**Kick-off: overhead gantry loading robot**

Our customers press and machine sheet-metal and car parts, and want them loaded without an operator. Each orders one cell, and every cell differs, so we build to order, about 40 a year. We need an overhead gantry loading robot: one that travels above the machine and leaves the floor to fork trucks and fitters. Travel and tooling must change from order to order without new tools at our suppliers.

**Work**
- Parts up to 20 kg, centre of gravity within 200 mm of the tool flange, turned to any angle.
- Parts sit 1.2 to 2.2 m above the floor. Reach toward the machine from the track's centre line: 0.9 m at the lower height, 1.7 m at the upper.
- Travel at least 4.4 m, at 1 m/s or more.
- Repeatability ±0.3 mm at the gripper.
- Two shifts, metal dust and oil mist, 5 to 40 °C.

**Site**
- 6 m clear between floor supports; 9 m overall length; nothing above 5.2 m, where the hall crane runs.
- Concrete slab 300 mm thick, up to 10 mm out of level.
- No single lift above 2 t.
- 380 V three-phase, 32 A; air at 6 bar; PLC in a floor cabinet.

**Interfaces**
- Tool flange ISO 9409-1-50-4-M6.
- The platform's tie beam meets the supports with six M12 screws: two rows 210 mm apart, at 2,400, 2,480 and 2,570 mm.
- Two network cameras watch the work area.

**Safety:** ISO 10218. A runaway at full speed must stop at either end without help from the brakes, and without breaking the structure.

**Cost:** works cost below €65,000 without the cabinet.

**Means:** we saw, laser cut, fold, weld, turn, mill, print and paint. Suppliers offer castings of all kinds, forgings, extrusions, mouldings, gear cutting, heat treatment, grinding and large portal milling.

The designer's answer:

**1. Loads that size the machine**

I estimate 560 kg for carriage, drive and arm base, 182 for the turret, 55 for the link arm, 64 for the forearm with its motors, 27 for the wrist and 5 for the gripper: 893 kg. With the part, hose and cables that is about 930 kg, or 9 kN. Stretched level across the beam, the arm and part tilt the carriage with about 2.2 kN·m. The third case is a runaway into an end stop.

**2. A hanging six-axis arm, not a ram**

A vertical ram reaching down to 1.2 m, with 0.5 m of guide at 4 m, has its top at 5.5 m when raised to the upper level. That is above the crane limit. It also needs a cross axis for the 1.7 m reach. An inverted arm folds under the track. With the beam's underside at 4,000 mm, its shoulder is at 3,260 mm.

Links of 890 and 1,035 mm and a 175 mm shoulder offset give, with the gripper pointing down, 1.10 m of reach at 1.2 m height and 1.97 m at 2.2 m.

**3. One closed box beam**

An H-beam 450 mm deep has a torsion constant near 4.4 × 10⁶ mm⁴. The 400 × 450 × 10 box has 7.1 × 10⁸, about 160 times more, and the arm loads the beam in torsion. In mid-span the box twists 0.07 mm per metre of reach. It sags 9,000 × 7,400³ / (48 × 210,000 × 5.0 × 10⁸) = 0.7 mm.

It is sawn from S355 hollow section, so another length needs no tool. Rails, strips, rack and plates bring the lift to about 1.66 t.

**4. Two columns at 7,400 mm centres**

The base plates leave 6,800 mm clear. Columns are 350 square with 8 mm walls. Levelling screws in the base plates and jack screws under the beam take up the slab's error. A 15 mm pad gives the tie beam's M12 screws the thread that an 8 mm wall lacks.

**5. Rack and profile rails**

A 50 mm ball screw on bearings 5 m apart whirls near 240 rpm; 1 m/s on a 40 mm lead needs 1,500. A module 3 helical rack has no such limit, and is extended in 1,040 mm sections. The 24-tooth pinion moves 240 mm a turn. Through 10:1, 3,000 rpm gives 1.2 m/s.

Two size 45 rails, 280 mm apart, carry six sealed blocks. If only two blocks a side carry the load, each takes 2.2 / 0.28 / 2 + 9 / 4 = 6.2 kN. A push screw sets the backlash, and a felt pinion greases the rack.

**6. End stops that need no brake**

- Moving mass: ½ × 930 × 1.2² = 670 J.
- Motor rotor: about 250 J.
- Drive still pushing at its rated force: 2.2 kN × 67 mm = 147 J.

The total is near 1,070 J, so each end gets a 1,500 J polyurethane buffer. Its peak is about 3 × 1,070 / 0.067 = 48 kN; I design for 50 kN. The ribbed 20 mm stop plate sees 50 kN × 150 mm / 55,800 mm³ = 134 MPa at its root. Shared by both columns, the blow bends them with about 46 MPa. Limit switches trip 250 mm earlier.

**7. What each axis needs and gets**

| Axis | Need | Rated / peak |
|---|---|---|
| Travel | 930 kg plus 340 kg of rotor effect: 1.7 m/s² at rated force | 2.2 / 6.6 kN |
| J1 | about 380 kg·m² stretched: 6.3 rad/s² at peak | 870 / 2,400 N·m |
| J2 | 1,900 N·m stretched level | 1,750 / 4,000 |
| J3 | 640 N·m | 745 / 1,960 |
| J4 | 94 N·m, wrist bent level sideways | 85 / 250 |
| J5 | 94 N·m | 110 / 178 |
| J6 | 39 N·m with the part 200 mm off axis | 70 / 127 |

J2 and J4 exceed their ratings in the worst pose. For placing this stays open; for waiting, the brakes serve: the J2 brake holds 32 × 153 = 4,900 N·m, the J4 brake 2.5 × 50 = 125 N·m. Twelve M12 screws on a 150 mm circle hold the link arm by friction: 12 × 60 kN × 0.12 × 75 mm = 6.5 kN·m.

**8. Wrist motors behind the elbow**

Three 3.6 kg motors at the wrist would sit 1.2 m further out and add 127 N·m to J3: 767 against 745 rated. Behind the elbow they help to balance the forearm. Three coaxial shafts run forward, then mitre gears, and belts along the fork's prongs. The price is more parts, and axes whose coupling the controller must correct.

**9. Sand castings for the arm**

Milled from solid, the link arm starts as about 160 kg of aluminium, most of it chips. Die-casting tools can't be repaid by 40 a year. Sand patterns suit the cost aim, and cores make the links hollow. Base and turret are ductile iron; the castings beyond the shoulder are A356, treated to T6 where they carry load, because their weight acts on J2. The link arm's 10 mm wall grows to 24 mm round the J2 hub, where the arm's moment enters.

**10. Cables and dirt**

Lines climb a column, lie in a tray behind the beam and pass a 200 mm radius drag chain. The harness goes through the hollow J1 reducer. J3 to J6 cables are clamped close to the J2 and J3 axes, so their free span changes little. Air and bus run in an outer hose. Shaft seals and O-rings close the reducers' grease rooms and the mitre gears' two oil baths.

**Making**

- Columns, beam: sawn hollow section, welded. The beam is stress relieved; then all rail and rack seats are milled in one set-up.
- Plates, brackets, tray, duct: laser or flame cut, folded where needed.
- Arm base, turret, links, fork, head, belt covers: sand cast, then machined.
- Caps, wrist neck, gear case, cartridges, tool flange: turned.
- Long shafts: hardened ground shafting, cut and drilled.
- Pinion: hobbed, case hardened. Rack: cut, teeth hardened.
- Bought: motors, reducers, guides, gearbox, mitre gears, belts, chain, buffers, gripper, cameras.

**Assembly and service**

1. Anchor the columns; fit rails, blocks and rack to the beam; lift, level and bolt it; grout under any raised base plate; hang the cameras.
2. Hang the carriage, fit the drive, set the backlash.
3. Fit tray, chain and boxes.
4. Build the arm from base to wrist on the bench; fill grease and oil.
5. Bolt the arm up on two dowels; fit gripper and hose; master the axes with a pin gauge; set the controller's safety limits and test each.

Rear belts are reached through two hatches, wrist belts under two covers.

**Check against the brief**

- Reach: met with the gripper pointing down, 1.10 and 1.97 m.
- Travel: met, 4.86 m. Speed: met, 1.2 m/s. In the last 250 mm at each end the limit switches hold it to 0.25 m/s, but a 4.4 m stroke runs only 20 mm into each of these zones. Braking at 1.5 m/s², the carriage is down to √(2 × 1.5 × 0.02) = 0.24 m/s there anyway. A stop at peak force takes about 200 mm, with 50 ms of delay.
- 20 kg part: missed for continuous holding at full stretch (J2) and with the wrist bent level sideways (J4); within peak torque. Before release the effective torque over the buyer's cycle must be worked out; above the rating, J2 or J4 needs a larger motor and reducer. Motor heating over a real cycle to be tested. When the arm waits in such a pose, the controller closes the brakes, which hold both loads.
- Any angle: missed at the limits of reach. The gripper turns freely about its own axis, but at 1.2 m height and 0.9 m reach it must point downward, within about 40° of the line from the shoulder. Higher up and nearer in, the six axes allow more. Question to the buyer: which tilts do the parts need down there? Full freedom takes a longer arm and a stronger J2.
- ±0.3 mm: to be tested. With the rack's backlash set to 0.1 mm, rack and gearbox alone allow about 0.13 mm of play. At 1.97 m reach, 0.3 mm is only 0.5 arcmin at J1, so the arm reducers' lost motion must be added up first.
- Clear span and length: met by the frame, 6.8 and 8.0 m. At the end of its travel the arm could reach past a column to about 5.1 m from the middle, so the workspace limits also hold it inside 4.5 m.
- Height: met by the frame and carriage, 4.63 m. Stretched upward beside the beam, the arm could reach 3,260 + 807 + 1,035 + 369 + 14 = 5,485 mm, so the controller's workspace limits hold it below 5.2 m.
- Slab: thickness and level met; anchors are set 220 mm deep, and their studs allow the 10 mm. Their pull in a runaway is still to be worked out. The gap under a raised base plate is grouted after levelling.
- Heaviest lift: met by calculation, 1.66 t.
- Changes between orders: met; beam and rails are cut to length, the rack is extended in 1,040 mm sections, and tool plate and fingers are cut to suit the part.
- Supply: met at rated power; motors total 12.25 kW, about 21 A. Short peaks with several axes accelerating are to be tested. The 6 bar air feeds the gripper; the PLC's cabinet isn't in the model.
- Tool flange: met. Its eight screws into the reducer need a body 80 mm across, which would keep off a tool that centres on the standard's 63 mm rim. So the last 6 mm are turned to 63 mm, and the screws' heads lie 0.5 mm below that step. Their counterbores leave eight lands of the rim, each about 14 mm long.
- Tie beam: met, six M12 threads in rows 210 mm apart, at 2,400, 2,480 and 2,570 mm.
- Cameras: two hang under the head plates, looking 42° down. Whether they see the whole work area isn't shown; lens and aim must be laid out.
- Runaway: met by calculation for stop plates and columns, at 1.2 m/s and the drive's rated force. At its peak force the stop takes about 1,360 J and 61 kN: within the buffer's 1,500 J, and with 164 MPa in the stop plate still below yield. The buffer's 9% margin rests on estimated masses; if weighing uses it up, a larger buffer is needed. The motor can turn 50% faster, so the drive's speed limit is safety-rated: ½ × 1,270 × 1.8² = 2,060 J would be too much for the buffer. At 61 kN an arm stretched straight down loads J2 with 194 kg·m × (61,000 − 6,600) N / 1,270 kg = 8.3 kN·m and can slip through its 4.9 kN·m brake; what its reducer stands is to be tested. As that passes the axis's 4.0 kN·m peak, the supplier must first state an emergency limit; too low a one takes a stronger reducer or a longer buffer. The buffer is then renewed and the axes mastered again.
- Dust, duty, 5 to 40 °C, ISO 10218: to be tested; the risk assessment is still to be made.
- Cost: not costed, so the €65,000 is open until suppliers' prices are added up. Stock sections, sand castings and bought reducers serve it.

Weak spots: the arm can reach the beam and carriage within its joint ranges, so only software limits keep it clear. The J2 and J3 stop bolts hold peak torque, not a full-speed impact. So all axis and workspace limits are safety-rated, and set back by the stopping distance. A plain encoder can't vouch for a position, so the motors have safety-rated ones, which cost more. The drag chain spans about 2.5 m unsupported, to be confirmed with its supplier.

The longer arm and stronger J2 that full tilt would take aren't drawn; the buyer's answer on tilt holds up the release.

design.py (build123d, millimetres) builds the pieces and their assembly, and ends with product, the parts list, where each made piece names the folder of its shop programs. Its other words: bodies: what moves as one, the first standing still; joins: how the copies of a body hold; joints: a tree, each at 0 in the pose drawn; stops: copies that meet at the end of a range; couples: gears, screws, belts and cables; cables: drawn only; order: each copy with the way it comes from, and how far; show: about six seconds of the product at work; stands: false if it is held, hung or bolted down; mounted: what a wall, door or bench holds; yearly: how many are made in a year; spec: the ratings, loads, sizes and flows of such a product; drives: what moves each axis; tools: tool points with their payload. Part 1 of 5:

FILE: design.py
"""Overhead gantry loading robot: a rack-driven carriage under one box beam, with an inverted six-axis arm."""
import functools
import math
from bisect import bisect
from collections import defaultdict, namedtuple
from itertools import accumulate

from build123d import *


X, Y, Z, ORIGIN = Vector(1, 0, 0), Vector(0, 1, 0), Vector(0, 0, 1), Vector(0, 0, 0)
BOTH = (-1, 1)
STANDING = (Align.CENTER, Align.CENTER, Align.MIN)
STOCK = 3  # on the machined faces of castings
EDGE_BREAK = 0.3  # on the long cut edges that a hand meets; they are sanded by hand before painting
PITCH = {3: 0.5, 4: 0.7, 5: 0.8, 6: 1, 8: 1.25, 10: 1.5, 12: 1.75, 14: 1.5, 16: 2, 20: 2.5, 24: 3}  # M14 is the fine thread of the oil and grease plugs
TAP_DRILL = {3: 2.5, 4: 3.3, 5: 4.2, 6: 5, 8: 6.8, 10: 8.5, 12: 10.2, 14: 12.5, 16: 14, 20: 17.5, 24: 21}
CLEAR = {3: 3.4, 4: 4.5, 5: 5.5, 6: 6.6, 8: 9, 10: 11, 12: 13.5, 16: 17.5, 20: 22, 24: 26}
CAP_HEAD = {3: (5.5, 2.5), 4: (7, 3), 5: (8.5, 4), 6: (10, 5), 8: (13, 6), 10: (16, 8), 12: (18, 10), 16: (24, 14), 20: (30, 17)}  # ISO 4762: head, key
COUNTERBORE = {5: (9.5, 5.5), 6: (11, 6.5), 8: (14, 8.5), 12: (20, 13)}
HEXAGON = {10: (16, 6.4, 8.4), 16: (24, 10, 14.8), 20: (30, 12.5, 18), 24: (36, 15, 21.5)}  # ISO 4017 and 4032: across flats, head, nut
WASHER = {5: (5.3, 10, 1), 10: (10.5, 20, 2), 12: (13, 24, 2.5), 20: (21, 37, 3), 24: (25, 44, 4)}  # ISO 7089
BEARINGS = {"6001": (12, 28, 8), "6005": (25, 47, 12), "6810": (50, 65, 7), "6908": (40, 62, 12)}
SEATS = {name: outside - 0.02 for name, (_, outside, _) in BEARINGS.items()}  # N7
FLOATING, END_FLOAT = ("6810", "6908"), 2  # one ring of each slides on its seat, with that much room
SEALS = {"J1 tube": (105, 130, 12), "Input": (45, 62, 8), "J3 input": (30, 47, 7), "Neck": (25, 40, 7), "Cross shaft": (12, 24, 7), "Trunnion": (50, 65, 7), "J6 shaft": (12, 19, 3), "J5 tube": (25, 33, 4)}  # radial shaft seals: shaft, bore, width
SEAL_GRIP, HUB_PLUG_T, PORT_D, PORT_PLUG_L, GAUGE_D = 0.1, 7, 14, 10, 6
KEYS = {19: (6, 2.5), 22: (6, 2.5), 35: (10, 3)}  # DIN 6885, by shaft: width, height above the shaft
KEY_ROOM = 0.3
CENTRE_THREADS, DRAW_FLOOR = {22: (8, 19), 35: (12, 28)}, 12  # DIN 332 D, by shaft: size, depth

# Machined features. "at" are their places on the face that looks along "out"; the cut starts "above" that face.
Holes = namedtuple("Holes", "kind at out d depth through above lead", defaults=(False, 0, 0))
Flat = namedtuple("Flat", "at out width height above")
Groove = namedtuple("Groove", "d z")  # for an O-ring, in a spigot along z
FaceGroove = namedtuple("FaceGroove", "at out d")  # for an O-ring between two faces; it lies against the outer wall, of diameter d
CirclipGroove = namedtuple("CirclipGroove", "bore d width z")  # in a bore along z, from that height up
DowelSlot = namedtuple("DowelSlot", "at out width length depth")  # along y, toward the first dowel: the second only clocks the piece, and their distance is free


def face(at, out):
    return Plane(at, x_dir=Y if abs(Vector(out).X) > 0.9 else (X - Vector(out) * Vector(out).X), z_dir=out)


def ring(centre, out, circle, count, start=0):
    turns = [math.radians(start + 360 * k / count) for k in range(count)]
    return [face(centre, out).from_local_coords((circle / 2 * math.cos(t), circle / 2 * math.sin(t), 0)) for t in turns]


def grid(xs, ys, zs):
    many = lambda v: v if isinstance(v, (tuple, list)) else [v]
    return [Vector(x, y, z) for x in many(xs) for y in many(ys) for z in many(zs)]


def pair(v):
    return (-v, v)


def shifted(places, by):
    return [p + by for p in places]


def clearance(at, out, size, depth, above=0):
    return Holes("drill", at, out, CLEAR[size], depth, True, above)


def tapped(at, out, size, depth, through=False, above=0):
    return Holes("tap", at, out, size, depth, through, above)


def counterbored(at, out, size, depth, above=0, lead=0):
    return [Holes("spot", at, out, *COUNTERBORE[size], above=above, lead=lead), clearance(at, out, size, depth, above)]


def bored(centre, out, d, depth, above=0, lead=0):
    return Holes("bore", [Vector(centre)], out, d, depth, False, above, lead)


def port(at, out, wall):
    """A filling or draining hole through a wall, for a DIN 906 taper plug."""
    return tapped([Vector(at)], out, PORT_D, wall, True, 5)


def gauge_hole(at, out, above=2):
    """One of the two holes across a joint that take the pins of the mastering gauge."""
    return Holes("ream", [Vector(at)], out, GAUGE_D, GAUGE_D, False, above)


def seal_seat(name, centre, out, wall, above=0):
    """A shaft seal's bore, and the way through the wall behind its shoulder."""
    _, outside, width = SEALS[name]
    return [bored(centre, out, outside, width, above, 0.5), bored(Vector(centre) - out * width, out, outside - 8, wall - width)._replace(through=True)]


# ---------------------------------------------------------------- columns and beam (product frame)
BEAM_L, BEAM_W, BEAM_H, BEAM_Z = 8000, 400, 450, 4000
BEAM_WALL, BEAM_R = 10, 24
END_PLATE_T, END_PLATE_INSET = 10, 5
BEAM_HALF = BEAM_L / 2 - END_PLATE_T  # two lengths, butt welded, as the saw takes 6 m
LIFT_X, LIFT_Z, LIFT_D = 890, 290, 50
LIFT_HOLES = [Holes("drill", grid(LIFT_X, s * BEAM_W / 2, LIFT_Z), s * Y, LIFT_D, BEAM_WALL, True) for s in BOTH]
COLUMN_X, COLUMN_W, COLUMN_WALL, COLUMN_R = 3700, 350, 8, 20
PLATE_W, PLATE_R, BASE_PLATE_T, HEAD_PLATE_T = 600, 10, 30, 20
HEAD_Z = BEAM_Z - 2 * HEAD_PLATE_T
COLUMN_L = HEAD_Z - BASE_PLATE_T
GUSSET_W, GUSSET_H, GUSSET_T, GUSSET_TOE, GUSSET_SPREAD = 95, 270, 15, 15, 110
BEAM_GUSSET_X = PLATE_W / 2 - 20
ANCHOR_R, ANCHOR_DEPTH, ANCHOR_L = 240, 220, 70  # M24 resin anchors; only what stands above the floor is drawn
ANCHORS = Holes("drill", [p for p in grid((-ANCHOR_R, 0, ANCHOR_R), (-ANCHOR_R, 0, ANCHOR_R), BASE_PLATE_T) if p.X or p.Y], Z, 28, BASE_PLATE_T, True)
LEVELLERS = tapped(grid(pair(ANCHOR_R), pair(175), BASE_PLATE_T), Z, 24, BASE_PLATE_T, True)
HEAD_BOLTS = clearance(grid(pair(215), pair(255), HEAD_PLATE_T), Z, 20, HEAD_PLATE_T)
JACKS = tapped(grid(pair(145), pair(250), HEAD_PLATE_T), Z, 16, HEAD_PLATE_T, True)
CAMERA_X, CAMERA_Y, CAMERA_TILT, CAMERA_FOOT_R = 270, -215, 42, 22
CAMERA_TAPS = tapped(grid(pair(CAMERA_X), CAMERA_Y, HEAD_PLATE_T), Z, 8, HEAD_PLATE_T, True)
TIE_PAD, TIE_PAD_Z = (290, 350, 15), 2440  # takes the tie beam of the cell's platform
TIE_TAPS = tapped(grid(pair(105), (-40, 40, 130), TIE_PAD[2]), Z, 12, TIE_PAD[2], True)

# ---------------------------------------------------------------- guides and rack
RAIL_Y, RAIL_W, RAIL_H, RAIL_PITCH = 140, 45, 38, 105  # size 45 profile rail
RAIL_SEAT, RAIL_GROOVE = (20, 17), (20, 30, 4)  # counterbore; raceway from, to and depth
RAIL_HOLE_COUNTS = {"Rail": 37, "Short rail": 26}  # end for end on the two sides: one block at a time crosses a joint, and no joint lies on a weld
RAIL_END = RAIL_PITCH * sum(RAIL_HOLE_COUNTS.values()) / 2  # the blocks stay on the rails with a buffer pressed flat
# Seats and shoulders are milled after welding and stress relief, all in one set-up on the portal mill
STRIP_COUNT, STRIP_W, STRIP_T, SHOULDER_H = 3, 70, 24.5, 5  # the middle strips bridge the beam's weld
STRIP_L = 2 * RAIL_END / STRIP_COUNT
STRIP_TAPS = tapped(grid([RAIL_PITCH * (k + 0.5) for k in range(round(STRIP_L / RAIL_PITCH))], 0, STRIP_T), Z, 12, STRIP_T, True)
RAIL_Z = BEAM_Z - STRIP_T
BLOCK_L, BLOCK_W, BLOCK_H, BLOCK_GAP, BLOCK_SCREWS = 140, 120, 60, 9.5, (80, 100)
BLOCK_TAPS = tapped(grid(pair(BLOCK_SCREWS[0] / 2), pair(BLOCK_SCREWS[1] / 2), BLOCK_H), Z, 12, 20)
MODULE, HELIX, PINION_TEETH, FELT_TEETH, BACKLASH = 3, 19.528, 24, 16, 0.1  # 10 mm of rack a tooth
RACK_PITCH, RACK_L, RACK_W, RACK_COUNT, RACK_START = 10, 1040, 29, 5, -2105  # both pinions stay in mesh with a buffer pressed flat
PINION_R, FELT_R = (n * RACK_PITCH / (2 * math.pi) for n in (PINION_TEETH, FELT_TEETH))
PINION_Y, PINION_W, PINION_BORE = -60, 26, 32
SPLINE_COUNT, SPLINE_D, SPLINE_W = 8, 38, 6  # ISO 14, 8 x 32 x 38, fixed fit: 47 MPa on the flanks at the brake's 320 Nm
RACK_Y = PINION_Y + PINION_R  # pitch line
RACK_SCREW_Y, RACK_XS = 15, [RACK_L / 8 * (k + 0.5) for k in range(8)]
RACK_STRIP_L, RACK_STRIP_W, RACK_STRIP_T = RACK_COUNT * RACK_L / 2, 35, 59.5
RACK_Z = BEAM_Z - RACK_STRIP_T - RACK_W / 2
RACK_HOLES = counterbored(grid(RACK_XS, RACK_SCREW_Y, -RACK_W / 2), -Z, 8, RACK_W)
RACK_TAPS = tapped(grid([k * RACK_L + x for k in range(RACK_COUNT) for x in RACK_XS if k * RACK_L + x < RACK_STRIP_L], 0, RACK_STRIP_T), Z, 8, 18)

# ---------------------------------------------------------------- carriage (origin under the beam's middle, at its own x)
CARRIAGE_X, TRAVEL = -1870, 2430  # as it stands; to each side of the middle
CARRIAGE_L, CARRIAGE_W, CARRIAGE_T, CARRIAGE_Z = 1580, 640, 20, 3860
DECK_Z = CARRIAGE_Z + CARRIAGE_T
STATIONS = (-700, 205, 700)
PAD_W, PAD_T = 130, RAIL_Z - BLOCK_H - DECK_Z
PAD_HOLES = clearance(shifted(BLOCK_TAPS.at, Z * (PAD_T - BLOCK_H)), Z, 12, PAD_T)
SIDE_H, SIDE_T, POST_W, POST_H, DISC_ZS = 185, 12, 50, 170, (40, 140)
SIDE_HOLES = clearance(grid(STATIONS, DISC_ZS, SIDE_T), Z, 16, SIDE_T)
POST_TAPS = tapped(grid(0, -POST_W / 2, DISC_ZS), -Y, 16, 28)
DISC_D, DISC_T, DISC_FLOOR = 72, 18, 6
DISC = [(CLEAR[16] / 2, 0), (DISC_D / 2 - 0.5, 0), (DISC_D / 2, 0.5), (DISC_D / 2, DISC_T - 4), (DISC_D / 2 - 4, DISC_T), (14, DISC_T), (13, DISC_T - 1), (13, DISC_FLOOR), (CLEAR[16] / 2, DISC_FLOOR)]
BUMPER, BUMPER_RISE, BUMPER_PLAY = (130, 120, 25), 25, 1  # let into each end of the carriage plate; it stands that far above the deck, and passes under the rack
BUMPER_NOTCHES = [Flat(Vector(s * (CARRIAGE_L / 2 - BUMPER[2]), 0, CARRIAGE_T / 2), s * X, BUMPER[0] + BUMPER_PLAY, *BUMPER[1:]) for s in BOTH]
STOP_PLATE, STOP_RIB_Y = (140, 220, 20), 45
BUFFER_D, BUFFER_L, BUFFER_DROP = 125, 100, 150  # stops the loaded carriage from full speed with no help from the brake
BUFFER_NEWTONS = 50_000  # the peak of that stop
STOP_X = TRAVEL + CARRIAGE_L / 2 + BUFFER_L
STOP_RIB = (COLUMN_X - PLATE_W / 2 - STOP_X - STOP_PLATE[2], STOP_PLATE[1] - 10)  # butts on the foot plate, which takes the blow
BUFFER_TAP = tapped(grid(0, BUFFER_DROP, STOP_PLATE[2]), Z, 12, STOP_PLATE[2], True)
SWITCH, SWITCH_AT = (70, 54, 48), Vector(-400, 48, 0)  # three inductive lanes: two limits and home
SWITCH_HOLES = clearance(grid(pair(SWITCH[0] / 2 + 8), 0, 8), Z, 6, 8)
CAM_T, CAM_GAP, CAM_LANE, CAM_TRIP = 10, 5, 18, 250  # the limits trip that far before the buffers; a stop from 1.2 m/s takes 200, with 50 ms of delay
CAM_L = CAM_TRIP + BUFFER_L + 20
CAM_H = BEAM_Z - DECK_Z - SWITCH[2] - CAM_GAP
ROBOT_X, ADAPTER = -205, (660, 520, 25)
ADAPTER_AT = grid((-300, -90, 90, 300), pair(228), 0)
DRIVE_X, DRIVE_PLATE, DRIVE_SLOT = 535, (300, 260, 20), 8
DRIVE_AT, DRIVE_CLEAR_D = grid((-125, 0, 125), pair(105), 0)[:2] + grid(125, pair(75), 0), 120
GEARBOX_WAY = Holes("drill", grid(DRIVE_X, PINION_Y, CARRIAGE_T), Z, DRIVE_CLEAR_D, CARRIAGE_T, True, lead=EDGE_BREAK)
FELT_X, LUBRICATOR_AT = DRIVE_X - 80, Vector(DRIVE_X - 90, -250, 0)
ADJUSTER, ADJUSTER_GAP, PUSH_SCREW_L, PUSH_SCREW_DROP = (80, 25, 25), 10, 50, 15  # a ring spanner clears the carriage plate
ADJUSTER_Y = PINION_Y - DRIVE_PLATE[1] / 2 - ADJUSTER_GAP - ADJUSTER[1] / 2
ADJUSTER_HOLES = clearance(grid(pair(26), 0, 0), -Z, 8, ADJUSTER[2])
ADJUSTER_TAP = tapped(grid(0, -ADJUSTER[1] / 2, ADJUSTER[2] - PUSH_SCREW_DROP), -Y, 10, ADJUSTER[1], True)
GEARBOX_D, GEARBOX_L, GEARBOX_PILOT, GEARBOX_CIRCLE, GEARBOX_FLANGE, GEARBOX_RATIO = 136, 140, 100, 190, 14, 10
PINION_Z = RACK_Z - PINION_W / 2
GEARBOX_SHOULDER = PINION_Z - (CARRIAGE_Z - DRIVE_PLATE[2])
GEARBOX_HOLES = clearance(ring(-Z * GEARBOX_FLANGE, -Z, GEARBOX_CIRCLE, 4, 45), -Z, 10, GEARBOX_FLANGE)
DRIVE_PLATE_CUTS = [bored(ORIGIN, -Z, GEARBOX_PILOT, DRIVE_PLATE[2], lead=1)._replace(through=True), tapped(ring(ORIGIN, -Z, GEARBOX_CIRCLE, 4, 45), -Z, 10, DRIVE_PLATE[2], True)]
END_WASHER_T = 6
END_WASHER = [(CLEAR[12] / 2, 0), (21.5, 0), (22, 0.5), (22, END_WASHER_T - 1), (21, END_WASHER_T), (CLEAR[12] / 2, END_WASHER_T)]

# ---------------------------------------------------------------- cable way behind the beam
TRAY_L, TRAY_W, TRAY_H, TRAY_T, TRAY_Y, TRAY_Z, TRAY_START, TRAY_COUNT = 2000, 200, 70, 2, 310, 4130, -2640, 3
TRAY_XS, TRAY_SCREW_Y = (300, TRAY_L - 300), 86
TRAY_PATH = [(-TRAY_W / 2, TRAY_H), (-TRAY_W / 2, 0), (TRAY_W / 2, 0), (TRAY_W / 2, TRAY_H)]
TRAY_HOLES = clearance(grid(TRAY_XS, pair(TRAY_SCREW_Y), TRAY_T), Z, 6, TRAY_T)
BRACKET_W, BRACKET_T, BRACKET_PATH = 50, 8, [(215, 0), (0, 0), (0, -80)]
BRACKET_TAPS = tapped(grid(0, [TRAY_Y - BEAM_W / 2 + y for y in pair(TRAY_SCREW_Y)], 0), Z, 6, BRACKET_T, True)
CHAIN_W, CHAIN_H, CHAIN_INSIDE, CHAIN_R, CHAIN_PITCH, CHAIN_LUG = 146, 84, (112, 56), 200, 91, 40
CHAIN_LINKS = math.ceil((TRAVEL + BUFFER_L + math.pi * CHAIN_R) / CHAIN_PITCH)  # the fewest that reach with a buffer pressed flat
CHAIN_STRAIGHT = CHAIN_LINKS * CHAIN_PITCH + CHAIN_LUG - math.pi * CHAIN_R
MAST_X, MAST_W, MAST_T, MAST_Y, MAST_FOOT_Y = 320, 100, 8, 440, 250
CHAIN_FIXED_X = MAST_X  # the middle of the mast's travel
CHAIN_Z = TRAY_Z + TRAY_T + CHAIN_H / 2
CHAIN_END_X = CARRIAGE_X + MAST_X
CHAIN_BEND_X = (CHAIN_FIXED_X + CHAIN_END_X - CHAIN_STRAIGHT) / 2
MAST_TOP = CHAIN_Z + 2 * CHAIN_R + CHAIN_H / 2 + MAST_T - CARRIAGE_Z
MAST_PATH = [(MAST_FOOT_Y, -MAST_T), (MAST_Y, -MAST_T), (MAST_Y, MAST_TOP), (TRAY_Y - CHAIN_W / 2, MAST_TOP)]
MAST_FOOT_HOLES = clearance(grid(pair(30), MAST_FOOT_Y + 30, -MAST_T), -Z, 10, MAST_T)
CHAIN_SCREW_X, CHAIN_SCREW_Y = 11, 50
MAST_TOP_HOLES = clearance(grid(pair(CHAIN_SCREW_X), [TRAY_Y + y for y in pair(CHAIN_SCREW_Y)], MAST_TOP), Z, 6, MAST_T)
CHAIN_HOLES = clearance(grid([CHAIN_FIXED_X - TRAY_START - TRAY_L + x for x in pair(CHAIN_SCREW_X)], pair(CHAIN_SCREW_Y), 0), -Z, 6, TRAY_T)
DUCT_L, DUCT_W, DUCT_H, DUCT_LIP, DUCT_T, DUCT_Z = 2200, 100, 50, 25, 2, 1400
DUCT_PATH = [(-DUCT_W / 2 - DUCT_LIP, 0), (-DUCT_W / 2, 0), (-DUCT_W / 2, DUCT_H), (DUCT_W / 2, DUCT_H), (DUCT_W / 2, 0), (DUCT_W / 2 + DUCT_LIP, 0)]
DUCT_HOLES = Holes("drill", grid((100, DUCT_L / 2, DUCT_L - 100), pair(DUCT_W / 2 + 15), DUCT_T), Z, 7, DUCT_T, True)  # M6, ISO 273 coarse
JUNCTION, JUNCTION_LUG, JUNCTION_X, JUNCTION_Z, SUPPLY_Z = (200, 140, 80), 4, 480, 90, 1220
JUNCTION_HOLES = clearance(grid(pair(JUNCTION[0] / 2 + 12), pair(45), JUNCTION_LUG), Z, 6, JUNCTION_LUG)
CAMERA_LEAD_D, CAMERA_LEAD_BEND, CAMERA_LEAD_LANE, CAMERA_LEAD_LIFT = 7, 50, 41, 6  # its lane in the duct, and how far its middle is from the steel that it follows
EARTH_X, LUG_T, LUG_L = 160, 2, 26  # an earth screw beside each box, on bare metal
SIDE_TAPS = tapped(shifted(JUNCTION_HOLES.at, Vector(JUNCTION_X, JUNCTION_Z, SIDE_T - JUNCTION_LUG)) + grid(JUNCTION_X + EARTH_X, JUNCTION_Z, SIDE_T), Z, 6, SIDE_T, True)
COLUMN_TAPS = tapped([Vector(p.Y, COLUMN_W / 2, DUCT_Z + p.X - BASE_PLATE_T) for p in DUCT_HOLES.at] + [Vector(p.X, COLUMN_W / 2, SUPPLY_Z + p.Y - BASE_PLATE_T) for p in [*JUNCTION_HOLES.at, -Y * EARTH_X]], Y, 6, COLUMN_WALL, True)
COLUMN_VENT = Holes("drill", grid(0, COLUMN_W / 2, 400), Y, 8, COLUMN_WALL, True)

# ---------------------------------------------------------------- arm: axes. Each link is drawn as on an upright arm, X ahead, Z up
SHOULDER_X, SHOULDER_Z, LINK_L, FOREARM_Z, WRIST_X, FLANGE_X = 175, 575, 890, 50, 1035, 185
POSE = {"J1": 5, "J2": -126, "J3": 152, "J4": 0, "J5": 30, "J6": 0}
LIMITS = {"J1": (-170, 170), "J2": (-185, 65), "J3": (-138, 162), "J4": (-180, 180), "J5": (-125, 125), "J6": (-350, 350)}
MASTERING = {"J1": 0, "J2": -90, "J3": 0, "J4": 0, "J5": 0, "J6": 0}  # there the gauge holes across each joint stand in line
PAYLOAD = 20

Servo = namedtuple("Servo", "side length flange pilot circle screw shaft reach")
SERVO_180 = Servo(180, 240, 18, 114.3, 200, 12, 35, 79)  # 3 kW: travel and J2
SERVO_130 = Servo(130, 215, 12, 110, 145, 8, 22, 55)  # 2 kW: J1 and J3
SERVO_80 = Servo(80, 185, 8, 70, 90, 6, 19, 35)  # 0.75 kW: J4 to J6
SERVO_PILOT_H = 3

# A reducer's z runs outward from the face on which its flange sits. Catalogue sizes
Reducer = namedtuple("Reducer", "flange thick circle count screw pilot back hub hub_from hub_to hub_circle hub_count hub_screw spigot bore")
J1_GEAR = Reducer(436, 26, 400, 16, 12, 356, 16, 300, -20, 100, 240, 12, 12, 140, 110)
J2_GEAR = Reducer(290, 24, 262, 16, 12, 236, 55, 200, -55, 47, 150, 12, 12, 100, 40)
J3_GEAR = Reducer(222, 20, 200, 12, 10, 176, 45, 150, -45, 40, 116, 9, 10, 80, 28)
J4_GEAR = Reducer(188, 16, 173, 12, 6, 140, 30, 156, 6, 20, 143, 8, 6, 116, 60)
J5_GEAR = Reducer(116, 10, 103, 8, 5, 88, 30, 70, -36, -16, 46, 6, 6, 26, 0)
J6_GEAR = Reducer(116, 10, 103, 8, 5, 88, 30, 76, -4, 25, 62, 8, 6, 40, 0)
SPIGOT_H, O_RING_CORD, O_RING_GROOVE, O_RING_Z = 4, 2, (2.8, 1.6), -7
RATIOS = {"J1": 141, "J2": 153, "J3": 121, "J4": 50, "J5": 80, "J6": 50}


def case_ring(gear, centre, out):
    return ring(centre, out, gear.circle, gear.count, 180 / gear.count)


def hub_ring(gear, centre, out):
    return ring(centre, out, gear.hub_circle, gear.hub_count, 180 / gear.hub_count)


def servo_ring(servo, centre, out, turn=0):
    return ring(centre, out, servo.circle, 4, 45 + turn)


# ---------------------------------------------------------------- arm base
FOOT_L, FOOT_W, FOOT_T, FOOT_R = 480, 600, 28, 45
BASE_H, BASE_DECK_Z, BASE_DECK_T, BASE_SIDE_Y = 200, 130, 22, 205
BASE_SHELL = [(0, 0), (233, 0), (230, 60), (217, BASE_H - 6), (213, BASE_H), (200, BASE_H), (197, BASE_H - 4), (195, 138), (185, 128), (158, 128), (152, BASE_DECK_Z + STOCK), (0, BASE_DECK_Z + STOCK)]
BASE_ROOM = [(0, -50), (204, -50), (208, -STOCK), (204, 90), (192, BASE_DECK_Z - BASE_DECK_T - STOCK), (66, BASE_DECK_Z - BASE_DECK_T - STOCK), (66, 135), (62, 175), (0, 175)]
BASE_RIB, BASE_RIB_ANGLE = [(215, 10), (335, 10), (335, 34), (222, 100), (215, 100)], 55
BASE_BOLT_AT, BASE_DOWEL_AT = grid(pair(205), pair(160), 0), grid(0, pair(268), 0)
BOX_W, BOX_H, BOX_DEEP, BOX_WALL, BOX_R, BOX_Z, LID_T, WINDOW = 200, 120, 95, 5, 10, 66, 6, (150, 64)
BOX_AT = grid(-FOOT_L / 2, pair(88), (BOX_Z - 48, BOX_Z + 48))
# The stop bar sits in a slot of the base. Struck at full speed (2,310 J) it yields at 70 kN and bends 38 degrees, and is then replaced
J1_STOP, J1_STOP_Z, J1_STOP_SCREWS, J1_STOP_SLOT, J1_GAUGE_Z = (150, 40, 25), 132, (13, 42), 12, 240
J1_STOP_X = J1_STOP_SLOT - FOOT_L / 2
BASE_SLOT = Flat(Vector(J1_STOP_X, 0, (J1_STOP_Z + BASE_H) / 2 + 5), -X, J1_STOP[1], BASE_H - J1_STOP_Z + 20, J1_STOP_SLOT)
FORK_BAR, FORK_POCKET, FORK_POCKET_WALL, FORK_POCKET_R, FORK_Z = (350, 90, 15), (180, 100, 40), 10, 15, 155
FORK_BAR_HOLES = clearance(grid(pair(32), pair(16), FORK_BAR[2]), Z, 12, FORK_BAR[2])
BASE_HUB_SEATS = hub_ring(J1_GEAR, Z * (BASE_DECK_Z - BASE_DECK_T), -Z)
BASE_BOLT_HOLES = [Holes("spot", shifted(BASE_BOLT_AT, Z * FOOT_T), Z, 40, 0, above=8), clearance(shifted(BASE_BOLT_AT, Z * FOOT_T), Z, 20, FOOT_T + STOCK)]
BASE_UNDER = [Flat(ORIGIN, -Z, FOOT_L + 24, FOOT_W + 4, STOCK), bored(Z * (BASE_DECK_Z - BASE_DECK_T), -Z, 280, 0, STOCK), clearance(BASE_HUB_SEATS, -Z, 12, BASE_DECK_T + STOCK), Holes("ream", BASE_DOWEL_AT[:1], -Z, 12, 16)]
BASE_DOWEL_SLOT = DowelSlot(BASE_DOWEL_AT[1], -Z, 12.04, 14, 17)
BASE_OVER = [bored(Z * BASE_DECK_Z, Z, 320, 0, STOCK), bored(Z * BASE_DECK_Z, Z, J1_GEAR.spigot, BASE_DECK_T, lead=1)._replace(through=True)]
BASE_SIDES = [[Flat(Vector(0, s * BASE_SIDE_Y, FORK_Z), s * Y, 240, 104, 24), tapped([Vector(p.X, s * BASE_SIDE_Y, FORK_Z + p.Y) for p in FORK_BAR_HOLES.at], s * Y, 12, 19, True)] for s in BOTH]
BASE_REAR = [Flat(Vector(-FOOT_L / 2, 0, BASE_H / 2), -X, 250, BASE_H + 10, 6), tapped(BOX_AT, -X, 6, 13), tapped(grid(J1_STOP_X, 0, [J1_STOP_Z + z for z in J1_STOP_SCREWS]), -X, 12, 18)]
J1_STOP_HOLES = clearance(grid(J1_STOP_SCREWS, 0, J1_STOP[2]), Z, 12, J1_STOP[2])
J1_STOP_GAUGE = Holes("ream", grid(J1_GAUGE_Z - J1_STOP_Z, 0, J1_STOP[2]), Z, GAUGE_D, J1_STOP[2], True)
GUARD_TOP, GUARD_BORE, GUARD_R = 168, 96, SEALS["J1 tube"][0] / 2  # steel tube in the bore of J1, which keeps the grease from the cables
GUARD = [(GUARD_BORE / 2 + 2, -4), (67, -4), (67, 0), (J1_GEAR.bore / 2 + 0.045, 0), (J1_GEAR.bore / 2 + 0.045, 25), (GUARD_R, 28), (GUARD_R, GUARD_TOP - 4), (GUARD_R - 1.5, GUARD_TOP), (GUARD_BORE / 2 + 2, GUARD_TOP), (GUARD_BORE / 2, GUARD_TOP - 2), (GUARD_BORE / 2, -2)]
BOARD, BOARD_T, BOARD_DEEP, STANDOFF_L = (150, 56), 1.6, 62, 12  # on the box's wall, behind the sockets
BOARD_PLUG_Y, BOARD_PLUG_H, BOARD_BRAKE_XS = 21, 10, [-50 + 20 * k for k in range(6)]
BOARD_AT = grid(pair(70), pair(23), 0)
BOX_HOLES = clearance([Vector(p.X, -BOX_H / 2, BOARD_DEEP + p.Y) for p in BOARD_AT], -Y, 3, BOX_WALL)
# Heavy-duty rectangular connectors of sizes 24B and 16B: flange, cut-out, screws
Coupler = namedtuple("Coupler", "at flange opening screws")
COUPLERS = {"Power socket": Coupler(Vector(0, -27, LID_T), (140, 45), (112, 35), (130, 32)), "Signal socket": Coupler(Vector(-22, 27, LID_T), (113, 45), (86, 35), (103, 32))}
COUPLER_FLANGE, COUPLER_H, COUPLER_BACK = 4, 125, 16
COUPLER_TAPS = tapped([c.at + p for c in COUPLERS.values() for p in grid(pair(c.screws[0] / 2), pair(c.screws[1] / 2), 0)], Z, 4, LID_T, True)
SOCKET_D, SOCKET_H, SOCKET_AT = 25, 50, [*(c.at for c in COUPLERS.values()), Vector(60, 29, LID_T)]
LOCK_NUTS = {25: (30, 4), 32: (36, 5)}  # by thread: across flats, height
SOCKET_HOLES = Holes("drill", SOCKET_AT[2:], Z, SOCKET_D + 0.5, LID_T, True)
LID_HOLES = clearance([Vector(p.Y, p.Z - BOX_Z, LID_T) for p in BOX_AT], Z, 6, LID_T)
LID_EARTH = tapped(grid(82, 2, 0), -Z, 6, LID_T, True)
ADAPTER_CUTS = [*counterbored(ADAPTER_AT, -Z, 12, ADAPTER[2]), tapped([Vector(p.Y, p.X, 0) for p in BASE_BOLT_AT], -Z, 20, ADAPTER[2], True), Holes("ream", [Vector(p.Y, p.X, 0) for p in BASE_DOWEL_AT], -Z, 12, 16)]
BLOCK_SCREW_AT = [Vector(x + p.X, y + p.Y, 0) for x in STATIONS for y in pair(RAIL_Y) for p in BLOCK_TAPS.at]
CARRIAGE_CUTS = [
    *counterbored(BLOCK_SCREW_AT, -Z, 12, CARRIAGE_T, lead=0.5),
    tapped(shifted(ADAPTER_AT, X * ROBOT_X) + shifted(DRIVE_AT, Vector(DRIVE_X, PINION_Y, 0)), -Z, 12, CARRIAGE_T, True),
    tapped([Vector(MAST_X + p.X, p.Y, 0) for p in MAST_FOOT_HOLES.at] + [Vector(FELT_X, RACK_Y - FELT_R, 0), LUBRICATOR_AT], -Z, 10, CARRIAGE_T, True),
    tapped(shifted(ADJUSTER_HOLES.at, Vector(DRIVE_X, ADJUSTER_Y, 0)), -Z, 8, CARRIAGE_T, True),
    tapped([SWITCH_AT + Vector(p.X, p.Y, 0) for p in SWITCH_HOLES.at], -Z, 6, CARRIAGE_T, True)]

# ---------------------------------------------------------------- turret
SKIRT_Z, SKIRT_R, TURRET_WALL = BASE_DECK_Z + J1_GEAR.hub_to, 225, 14
SKIRT = [(0, SKIRT_Z - 14), (SKIRT_R, SKIRT_Z - STOCK), (SKIRT_R, 250), (214, 272), (0, 272)]
TURRET_ROWS = [(244, -220, 220, -220, 220, 2, 0), (290, -207, 205, -207, 207, 2, 0), (340, -180, 186, -186, 186, 2, 0), (390, -110, 196, -160, 140, 2.2, 0), (450, -14, 250, -150, 70, 2.6, 0), (540, 36, 300, -146, 26, 3, 0)]  # z; x from, to; y from, to
J2_SEAT_Y, J2_LIP_Y, J2_MOTOR_Y, HUB_Y = -128, -170, 40, -175
J2_BARREL = [(0, J2_LIP_Y), (162, J2_LIP_Y), (170, J2_LIP_Y + 9), (178, 0), (175, 16), (164, 33), (140, J2_MOTOR_Y + STOCK), (0, J2_MOTOR_Y + STOCK)]
# A cast wall closes each reducer's grease room; the input gear passes it in a shaft seal. Two plugs a room: grease is pressed in at one until it leaves at the other
J2_LAND_Y, J2_WALL_Y, J1_DECK_Z = -92, (-62, -48), (275, 292)
J2_GREASE_ROOM = [(0, -235), (139, -235), (144, J2_LIP_Y), (144, J2_SEAT_Y - STOCK), (114, J2_SEAT_Y - STOCK), (114, J2_LAND_Y), (146, J2_LAND_Y + 1), (157, -84), (157, J2_WALL_Y[0] - 5), (152, J2_WALL_Y[0]), (0, J2_WALL_Y[0])]
J2_ROOM = [(0, J2_WALL_Y[1]), (154, J2_WALL_Y[1]), (160, J2_WALL_Y[1] + 6), (161, 0), (146, 18), (53, 18), (53, J2_MOTOR_Y + STOCK), (50, 85), (0, 85)]
J1_ROOM = [(0, 175), (174, 182), (174, 266), (168, J1_DECK_Z[0]), (57, J1_DECK_Z[0]), (57, J1_DECK_Z[1] + 4), (0, J1_DECK_Z[1] + 4)]
J1_MOTOR_R, J1_MOTOR_ANGLE, J1_MOTOR_Z = 140, 157.5, 345
J1_MOTOR = Vector(J1_MOTOR_R, 0, J1_MOTOR_Z).rotate(Axis.Z, J1_MOTOR_ANGLE)
TURRET_EXIT_X, TURRET_EXIT_D, BOOT_Z, BOOT_WALL = -40, 62, (335, 535), 3  # the harness leaves here, through a rubber boot
J2_CENTRE = Vector(SHOULDER_X, 0, SHOULDER_Z)
HOSE_ROOT = J2_CENTRE + Vector(-174, -95, 0)  # on the back of the barrel
NOTCH_R, NOTCH_D, NOTCH_Z = 212, 24, (264, 322)
NOTCH_AT = [p for p in ring(Z * NOTCH_Z[1], Z, 2 * NOTCH_R, J1_GEAR.count, 180 / J1_GEAR.count) if math.hypot(p.X - J1_MOTOR.X, p.Y - J1_MOTOR.Y) > 125]
TOOLING_HOLES = clearance([Vector(p.X, p.Y, SKIRT_Z) for p in NOTCH_AT if abs(p.Y) > 200], -Z, 6, 60)
J1_BUFFER_D, J1_BUFFER_L, J1_BUFFER_Z, J1_BUFFER_STUD = 36, 34, 248, 25
STOP_BOLT_STUD, J2_STOP_Y, J2_STOP_R, J2_PEG_R, J2_OVERRUN = 20, -150, 171.5, 193, 13  # two stop bolts on the barrel meet one on the link, 2 degrees past each limit
J2_STOP_TAPS = [tapped([J2_CENTRE + Y * J2_STOP_Y + out * J2_STOP_R], out, 20, 24, True) for out in (X.rotate(Axis.Y, limit + s * J2_OVERRUN) for limit, s in zip(LIMITS["J2"], BOTH))]
TURRET_PORTS = [*[port((0, s * 214, 258), s * Y, 40)._replace(above=12) for s in BOTH], *[port(J2_CENTRE - Y * 76 + out * 174, out, 18) for out in (X.rotate(Axis.Y, turn) for turn in (30, -150))]]
J2_GAUGE_OUT = -Z.rotate(Axis.Y, MASTERING["J2"])
TURRET_GAUGES = [gauge_hole((-SKIRT_R, 0, J1_GAUGE_Z), -X), gauge_hole(J2_CENTRE + Y * J2_STOP_Y + J2_GAUGE_OUT * 170, J2_GAUGE_OUT)]
MOTOR_PILOT_DEEP = 12
TURRET_SEALS = {"J1 tube": seal_seat("J1 tube", Z * J1_DECK_Z[0], -Z, J1_DECK_Z[1] - J1_DECK_Z[0], 1), "J1": seal_seat("Input", J1_MOTOR - Z * MOTOR_PILOT_DEEP, Z, J1_MOTOR_Z - MOTOR_PILOT_DEEP - J1_DECK_Z[0]),
                "J2": seal_seat("Input", J2_CENTRE + Y * J2_WALL_Y[0], -Y, J2_WALL_Y[1] - J2_WALL_Y[0], 1)}
# The harness for J3 to J6 is clamped just behind the axes of J2 and J3, past the motors' ends, so that its free span keeps its length in every pose
HARNESS_W, HARNESS_T, HARNESS_SCREW_Y, HARNESS_PATH = 96, 8, 28, [(0, 282), (0, 0), (38, 0)]
HARNESS_R = {"J2": 104, "J3": 78}  # from the axis to the bracket's screws
GLANDS, GLAND_Z, GLAND_L, GLAND_THREAD_L = {"Power gland": (22, 32, 22), "Signal gland": (16, 25, -26)}, 257, 30, 15  # cable, thread, place across the bracket
HARNESS_FOOT_HOLES = clearance(grid(pair(15), HARNESS_SCREW_Y, HARNESS_T), Z, 8, HARNESS_T)
GLAND_HOLES = [Holes("drill", grid(x, HARNESS_T, GLAND_Z), Y, thread + 0.5, HARNESS_T, True) for _, thread, x in GLANDS.values()]
TURRET_HARNESS_TAPS = tapped([J2_CENTRE + Vector(p.X, J2_MOTOR_Y, -HARNESS_R["J2"]) for p in HARNESS_FOOT_HOLES.at], Y, 8, 14)
TURRET_EARTH = tapped([J2_CENTRE + Vector(-120, J2_MOTOR_Y, 45)], Y, 6, 10)
TURRET_UNDER = [bored(Z * SKIRT_Z, -Z, 2 * SKIRT_R + 6, 0, 7), bored(Z * SKIRT_Z, -Z, J1_GEAR.pilot, J1_GEAR.back + 6, lead=1)]
TURRET_OVER = [bored(J1_MOTOR, Z, 176, 0, 90), bored(J1_MOTOR, Z, SERVO_130.pilot, MOTOR_PILOT_DEEP, lead=1), tapped(servo_ring(SERVO_130, J1_MOTOR, Z, J1_MOTOR_ANGLE), Z, 8, 16)]
TURRET_J2 = [bored(J2_CENTRE + Y * J2_SEAT_Y, -Y, J2_GEAR.flange + 6, 0, J2_SEAT_Y - J2_LIP_Y), bored(J2_CENTRE + Y * J2_SEAT_Y, -Y, J2_GEAR.pilot, J2_LAND_Y - J2_SEAT_Y + 2, lead=1), tapped(case_ring(J2_GEAR, J2_CENTRE + Y * J2_SEAT_Y, -Y), -Y, 12, 24)]
TURRET_MOTOR = [bored(J2_CENTRE + Y * J2_MOTOR_Y, Y, 300, 0, 56), bored(J2_CENTRE + Y * J2_MOTOR_Y, Y, SERVO_180.pilot, 24, lead=1), tapped(servo_ring(SERVO_180, J2_CENTRE + Y * J2_MOTOR_Y, Y), Y, 12, 24, True)]
TURRET_JIG = [Holes("drill", NOTCH_AT, Z, NOTCH_D, NOTCH_Z[1] - NOTCH_Z[0]), tapped(case_ring(J1_GEAR, Z * SKIRT_Z, -Z), -Z, 12, 20), tapped(grid(SKIRT_R, 0, J1_BUFFER_Z), X, 24, 28),
              tapped([HOSE_ROOT], -X, 10, 15, above=1)]

# ---------------------------------------------------------------- link arm (origin on J2)
LINK_WALL, LINK_MID, CAP_Y, CAP_OPENING, CAP_CIRCLE, HUB_FLOOR = 10, 245, -322, 184, 204, 25
LINK_ROWS = [(-172, -172, 172, 184, 314, 4, LINK_MID), (30, -170, 170, 184, 316, 4, LINK_MID), (190, -146, 146, 182, 326, 3.6, LINK_MID), (430, -118, 118, 180, 322, 3.2, LINK_MID),
             (680, -116, 116, 182, 312, 3.6, LINK_MID), (860, -131, 131, 184, 314, 4, LINK_MID), (LINK_L + 132, -132, 132, 184, 314, 4, LINK_MID)]  # x; z from, to; -y from, to
LINK_ENDS = dict(start=(172, "z"), end=(132, "z"))
LINK_HUBS = [(0, J2_GEAR), (LINK_L, J3_GEAR)]
LINK_BOSS_R = 113
# Round the J2 hub the wall is thickened inward: it carries the arm's tilting moment out to the side walls, takes in the stop bolt's boss, and then tapers off
J2_HUB_WEB_Y = -208
J2_HUB_WEB = [(60, -170), (430, -170), (230, J2_HUB_WEB_Y), (J2_GEAR.hub / 2, J2_HUB_WEB_Y)]
LINK_INNER = [cut for x, g in LINK_HUBS for cut in (bored((x, HUB_Y, 0), Y, g.hub + 26, 0, STOCK), bored((x, HUB_Y, 0), Y, g.spigot, HUB_FLOOR + STOCK, lead=1)._replace(through=True))]
LINK_OUTER = [cut for x, g in LINK_HUBS for cut in (
    bored((x, CAP_Y, 0), -Y, 2 * LINK_BOSS_R + 6, 0, STOCK), bored((x, CAP_Y, 0), -Y, CAP_OPENING, 26, lead=1), tapped(ring((x, CAP_Y, 0), -Y, CAP_CIRCLE, 6), -Y, 5, 10),
    Holes("spot", hub_ring(g, (x, HUB_Y - HUB_FLOOR, 0), -Y), -Y, 25, 0, above=STOCK),
    clearance(hub_ring(g, (x, HUB_Y - HUB_FLOOR, 0), -Y), -Y, g.hub_screw, HUB_FLOOR))]
LINK_JACKS = tapped([p for x, g in LINK_HUBS for p in ring((x, HUB_Y, 0), Y, g.hub_circle, 3)], Y, 8, HUB_FLOOR + STOCK, True)  # push the link off its spigots
HUB_HOLDER_OUT = Vector(-math.cos(math.radians(40)), 0, -math.sin(math.radians(40)))
HUB_HOLDER = HUB_HOLDER_OUT * 172 - Y * LINK_MID
J3_PEG_R, LINK_PEG_STUD = 150, 40
LINK_PEGS = tapped(grid((J2_PEG_R, LINK_L - J3_PEG_R), HUB_Y, 0), Y, 20, LINK_PEG_STUD, True)  # stop bolts for J2 and J3; their studs reach two diameters into the aluminium
LINK_PEG_SEATS = Holes("bore", LINK_PEGS.at, Y, 54, 0, above=STOCK)
LINK_JIG = [tapped([HUB_HOLDER], HUB_HOLDER_OUT, 10, 20, True), LINK_PEGS, gauge_hole((0, -LINK_MID, -172), -Z), gauge_hole((LINK_L, -LINK_MID, 132), Z)]
CAP_T, CAP_DISH, CAP_HOLDER_R = 12, 10, 62
CAP = [(0, -4), (CAP_OPENING / 2 - 1.1, -4), (CAP_OPENING / 2 - 0.1, -3), (CAP_OPENING / 2 - 0.1, 0), (LINK_BOSS_R - 1, 0), (LINK_BOSS_R - 1, CAP_T - 3), (LINK_BOSS_R - 4, CAP_T), (46, CAP_T), (40, CAP_T - CAP_DISH), (0, CAP_T - CAP_DISH)]
CAP_CUTS = [*counterbored(ring(Z * CAP_T, Z, CAP_CIRCLE, 6), Z, 5, CAP_T), tapped(grid(CAP_HOLDER_R, 0, CAP_T), Z, 10, CAP_T + 4, True)]
HOSE_D, HOLDER_D, HOLDER_W, HOLDER_H, SHORT_HOLDER_H = 44, 74, 36, 80, 44
PROTECTOR_D, PROTECTOR_W = 62, 30
FENDER_X, FENDER_W, FENDER_T, FENDER_PATH = 36, 52, 2, [(100, 0), (-140, 0), (-140, -150)]  # keeps the hose's loop out of the gap between link and forearm
FENDER_HOLES = [clearance([Vector(p.X, p.Y, 0) for p in CAP_CUTS[1].at[1::4]], Z, 5, FENDER_T), Holes("drill", [X * CAP_HOLDER_R], Z, 32, FENDER_T, True)]

# ---------------------------------------------------------------- arm housing (origin on J3) and the drives behind it
ARM_WALL, ARM_REAR, ARM_FRONT, ARM_REAR_WALL = 9, -135, 660, 21
MOTOR_PITCH = 100  # the three wrist motors stand in a triangle, J6 on the forearm's axis
CASE_Z = FOREARM_Z - MOTOR_PITCH / math.sqrt(3)
MOTOR_LOW_Z = FOREARM_Z - MOTOR_PITCH * math.sqrt(3) / 2

ARM_ROWS = [(ARM_REAR - 7, -140, 124, -132, 132, 2, 0), (0, -136, 146, -136, 136, 2.2, 0), (130, -108, 162, -130, 130, 2.2, 0), (290, -66, 162, -113, 113, 2.1, 0), (470, -50, 150, -100, 100, 2, 0), (ARM_FRONT + 7, -45, 145, -95, 95, 2, 0)]  # x; z from, to; -y from, to
J3_SEAT_Y, J3_MOTOR_Y = -135, 138
J3_BARREL = [(0, J2_LIP_Y), (121, J2_LIP_Y), (126, J2_LIP_Y + 6), (131, 0), (112, 100), (96, J3_MOTOR_Y - 2), (90, J3_MOTOR_Y + STOCK), (0, J3_MOTOR_Y + STOCK)]
J3_LAND_Y, J3_WALL_Y = -102, (-76, -65)
J3_GREASE_ROOM = [(0, -230), (106, -230), (110, J2_LIP_Y), (110, J3_SEAT_Y - STOCK), (84, J3_SEAT_Y - STOCK), (84, J3_LAND_Y), (104, J3_LAND_Y + 1), (108, J3_LAND_Y + 4), (108, J3_WALL_Y[0] - 3), (105, J3_WALL_Y[0]), (0, J3_WALL_Y[0])]
J3_ROOM = [(0, J3_WALL_Y[1]), (102, J3_WALL_Y[1]), (107, J3_WALL_Y[1] + 5), (108, 0), (98, 96), (84, 120), (51, 120), (51, J3_MOTOR_Y + STOCK), (48, 180), (0, 180)]
J3_SEAL_SEAT = seal_seat("J3 input", Y * J3_WALL_Y[0], -Y, J3_WALL_Y[1] - J3_WALL_Y[0], 1)
ARM_PORTS = [port((0, -88, s * 128), s * Z, 21) for s in BOTH]
J3_LUG, J3_OVERRUN = [(J2_LIP_Y + 2, 116, 166, 12), (-95, 112, 172, 16)], 14  # two lugs meet the link's stop bolt 2 degrees past each limit: y; radius from, to; half width
ARM_JIG = [*ARM_PORTS, gauge_hole((0, -152, 126), Z), gauge_hole((ARM_FRONT - 12, 0, FOREARM_Z + 95), Z), tapped([Vector(HARNESS_R["J3"], J3_MOTOR_Y, p.X) for p in HARNESS_FOOT_HOLES.at], Y, 8, 20, True)]
ARM_BOSS_X, ARM_BOSS_Y = 560, 104
CASE_CIRCLE, CASE_R, CASE_H, CASE_FLOOR, CASE_FLANGE, CASE_INSIDE_R, CASE_WALL_R = 248, 131, 69, 12, 10, 111, 118
CASE = [(CASE_INSIDE_R + 1, 0), (CASE_R - 0.5, 0), (CASE_R, 0.5), (CASE_R, CASE_FLANGE - 1), (CASE_R - 1, CASE_FLANGE), (CASE_WALL_R, CASE_FLANGE), (CASE_WALL_R, CASE_H - 3), (CASE_WALL_R - 3, CASE_H), (0, CASE_H), (0, CASE_H - CASE_FLOOR), (CASE_INSIDE_R, CASE_H - CASE_FLOOR), (CASE_INSIDE_R, 1)]
CASE_MOTORS = {"J6": Vector(0, CASE_Z - FOREARM_Z, CASE_H), "J4": Vector(MOTOR_PITCH / 2, CASE_Z - MOTOR_LOW_Z, CASE_H), "J5": Vector(-MOTOR_PITCH / 2, CASE_Z - MOTOR_LOW_Z, CASE_H)}
CASE_HOLES = clearance(ring(Z * CASE_FLANGE, Z, CASE_CIRCLE, 8, 22.5), Z, 6, CASE_FLANGE)
CASE_BRACKET_AT, CASE_DOWEL_AT = grid(80, (-62, -28), CASE_H), ring(ORIGIN, -Z, CASE_CIRCLE, 2, 90)
CASE_DOWEL_HOLE, CASE_DOWEL_SLOT = Holes("ream", CASE_DOWEL_AT[:1], -Z, 6, CASE_FLANGE, True), DowelSlot(CASE_DOWEL_AT[1], -Z, 6.04, 7, CASE_FLANGE + 1)
BELT_SHIFT = 0.8  # the J4 and J5 motors stand on M5 screws in wide bores, and shift that far each way to tension their belts
CASE_CUTS = [*[bored(p, Z, SERVO_80.pilot + 2 * BELT_SHIFT * (name != "J6"), CASE_FLOOR, lead=0.5)._replace(through=True) for name, p in CASE_MOTORS.items()],
             tapped(servo_ring(SERVO_80, CASE_MOTORS["J6"], Z) + CASE_BRACKET_AT, Z, 6, CASE_FLOOR, True), tapped([p for name in ("J4", "J5") for p in servo_ring(SERVO_80, CASE_MOTORS[name], Z)], Z, 5, CASE_FLOOR, True)]
# Through a window in each side the belts are laid on their pulleys, and plucked to measure the tension
HATCH_Z, HATCH_W, HATCH_T, HATCH_ARC, HATCH_SCREW_ANGLE = 39, 44, 2, 68, 29.5
CASE_WINDOWS = [Flat(Vector(s * 97, 0, HATCH_Z), s * X, 100, 34, CASE_WALL_R - 97) for s in BOTH]
HATCH_OUTS = [X.rotate(Axis.Z, turn) for turn in pair(HATCH_SCREW_ANGLE)]
HATCH_HOLES = [clearance([out * (CASE_WALL_R + HATCH_T)], out, 5, HATCH_T) for out in HATCH_OUTS]
HATCH_TAPS = [tapped([out * s * CASE_WALL_R + Z * HATCH_Z], out * s, 5, CASE_WALL_R - CASE_INSIDE_R, True) for s in BOTH for out in HATCH_OUTS]
ARM_REAR_CENTRE, ARM_FRONT_CENTRE = Vector(ARM_REAR, 0, CASE_Z), Vector(ARM_FRONT, 0, FOREARM_Z)
ARM_BACK = [bored(ARM_REAR_CENTRE, -X, 274, 0, 8), bored((ARM_REAR, 0, FOREARM_Z), -X, BEARINGS["6908"][1] + 0.02, BEARINGS["6908"][2] + END_FLOAT, lead=0.5),  # G7: the bearing slides as the housing warms
            tapped(ring(ARM_REAR_CENTRE, -X, CASE_CIRCLE, 8, 22.5), -X, 6, 12), Holes("ream", ring(ARM_REAR_CENTRE, -X, CASE_CIRCLE, 2, 90), -X, 6, 9)]
ARM_NOSE = [bored(ARM_FRONT_CENTRE, X, 198, 0, 8), bored(ARM_FRONT_CENTRE, X, J4_GEAR.pilot, 32, lead=1), tapped(case_ring(J4_GEAR, ARM_FRONT_CENTRE, X), X, 6, 13)]
ARM_J3 = [bored(Y * J3_SEAT_Y, -Y, J3_GEAR.flange + 6, 0, J3_SEAT_Y - J2_LIP_Y), bored(Y * J3_SEAT_Y, -Y, J3_GEAR.pilot, J3_LAND_Y - J3_SEAT_Y + 2, lead=1), tapped(case_ring(J3_GEAR, Y * J3_SEAT_Y, -Y), -Y, 10, 22.5)]
ARM_MOTOR = [bored(Y * J3_MOTOR_Y, Y, 196, 0, STOCK), bored(Y * J3_MOTOR_Y, Y, SERVO_130.pilot, 20, lead=1), tapped(servo_ring(SERVO_130, Y * J3_MOTOR_Y, Y), Y, 8, 20, True),
             bored((ARM_BOSS_X, ARM_BOSS_Y, FOREARM_Z), Y, 46, 0, STOCK), tapped(grid(ARM_BOSS_X, ARM_BOSS_Y, FOREARM_Z), Y, 10, 20, True)]
SPACER_H, SPACER_SPIGOT = 52, SERVO_80.pilot - 0.15
SPACER_CUTS = [bored(Z * SPACER_H, Z, SERVO_80.pilot, 4, lead=0.5), bored(Z * (SPACER_H - 4), Z, 58, SPACER_H - 4 + SERVO_PILOT_H)._replace(through=True), clearance(servo_ring(SERVO_80, Z * SPACER_H, Z), Z, 6, SPACER_H + SERVO_PILOT_H)]
SPACER_PORT = tapped(grid(12, -SERVO_80.side / 2, 33), -Y, 8, 16, True)  # the key reaches the coupling's clamp screw here
ELBOW_BOX, ELBOW_BOX_AT, BOX_BRACKET_T = (110, 80, 130), Vector(196, -45, 0), 6
ELBOW_BOX_HOLES = clearance(grid(pair(ELBOW_BOX[0] / 2 + 10), 0, JUNCTION_LUG), Z, 6, JUNCTION_LUG)
BOX_BRACKET_CUTS = [clearance([Vector(p.X, p.Y, BOX_BRACKET_T) for p in CASE_BRACKET_AT], Z, 6, BOX_BRACKET_T), tapped([ELBOW_BOX_AT + Vector(p.X, p.Y, BOX_BRACKET_T) for p in ELBOW_BOX_HOLES.at], Z, 6, BOX_BRACKET_T, True)]
ELBOW_EARTH = tapped(grid(112, -62, BOX_BRACKET_T), Z, 6, BOX_BRACKET_T, True)
J4_TUBE, J5_TUBE, SHAFT_D, WAVE_HUB_R = (40, 32.2), (25, 18.2), 12, 29
Pulley = namedtuple("Pulley", "teeth bore hub hub_r")  # HTD 5M
PULLEY_FACE, BELT_W, BELT_T, TUBE_PULLEY_X = 11, 9, 1.7, -164
WRIST_PULLEY, TUBE_PULLEY, MOTOR_PULLEY = Pulley(24, SHAFT_D, 7, 11), Pulley(24, J5_TUBE[0], 11, 20.5), Pulley(24, SERVO_80.shaft, 11, 17.5)
J4_TUBE_PULLEY, J4_MOTOR_PULLEY = Pulley(40, J4_TUBE[0], 14, 28), Pulley(40, SERVO_80.shaft, 36, 17.5)
PULLEY_DS = {24: 37.05, 40: 62.52}  # over the teeth
REAR_BELT_XS = {"J4": ARM_REAR - J4_TUBE_PULLEY.hub - 1 - PULLEY_FACE / 2, "J5": TUBE_PULLEY_X - TUBE_PULLEY.hub - 1 - PULLEY_FACE / 2}

# ---------------------------------------------------------------- wrist (x as on the arm housing, origin on J4)
NECK_X, FORK_X, CROSS_X, FORK_GAP_X = ARM_FRONT + J4_GEAR.hub_to, 786, 857, 910
NECK_L, NECK_R, NECK_WALL, NECK_SPIGOT, NECK_CIRCLE, NECK_SEAT = FORK_X - NECK_X, 65, 25, (76, 9), 98, 12
NECK_END, NECK_BEARING_Z = NECK_L + NECK_SPIGOT[1], NECK_L - 13  # this bearing alone locates the middle tube
NECK_SEAL_R, NECK_SEAL_Z = SEALS["Neck"][1] / 2, NECK_L - NECK_WALL + 1  # the seal goes in last, from behind
NECK_WEB_R, NECK_WEB_Z = 18, NECK_SEAL_Z + SEALS["Neck"][2]  # a tubular anvil passes this web, and backs the inner ring while the tube goes in
NECK = [(J4_GEAR.spigot / 2 + 1, 0), (84, 0), (85, 1), (85, NECK_SEAT - 1), (84, NECK_SEAT), (74, NECK_SEAT), (NECK_R, 70), (NECK_R, NECK_L), (NECK_SPIGOT[0] / 2 - 0.02, NECK_L), (NECK_SPIGOT[0] / 2 - 0.02, NECK_END - 1), (NECK_SPIGOT[0] / 2 - 1, NECK_END),
        (SEATS["6005"] / 2 + 0.5, NECK_END), (SEATS["6005"] / 2, NECK_END - 0.5), (SEATS["6005"] / 2, NECK_BEARING_Z), (NECK_SEAL_R + 0.5, NECK_BEARING_Z), (NECK_SEAL_R, NECK_BEARING_Z - 1), (NECK_WEB_R, NECK_BEARING_Z - 1), (NECK_WEB_R, NECK_WEB_Z),
        (NECK_SEAL_R, NECK_WEB_Z), (NECK_SEAL_R, NECK_SEAL_Z), (NECK_SEAL_R + 0.5, NECK_L - NECK_WALL), (J4_GEAR.spigot / 2, NECK_L - NECK_WALL), (J4_GEAR.spigot / 2, 1)]
NECK_GROOVE, NECK_GAUGE = Groove(NECK_SPIGOT[0], NECK_L + 4.5), gauge_hole((0, 85, NECK_SEAT / 2), Y, 0)
NECK_CIRCLIP, CIRCLIP_T = CirclipGroove(BEARINGS["6005"][1], 49.5, 1.85, NECK_BEARING_Z + BEARINGS["6005"][2]), 1.75  # DIN 472: it holds the outer ring when the warm neck lets it go
CIRCLIP_BACK, CIRCLIP_OFFSET, CIRCLIP_LUG, CIRCLIP_EYE, CIRCLIP_GAP = 4.4, 1, 6.4, 2.5, 14
NECK_FRONT = [Holes("spot", hub_ring(J4_GEAR, Z * NECK_SEAT, Z), Z, 12, 0, above=58), clearance(hub_ring(J4_GEAR, Z * NECK_SEAT, Z), Z, 6, NECK_SEAT)]
NECK_BACK = clearance(ring(Z * (NECK_L - NECK_WALL), -Z, NECK_CIRCLE, 8, 22.5), -Z, 6, NECK_WALL)
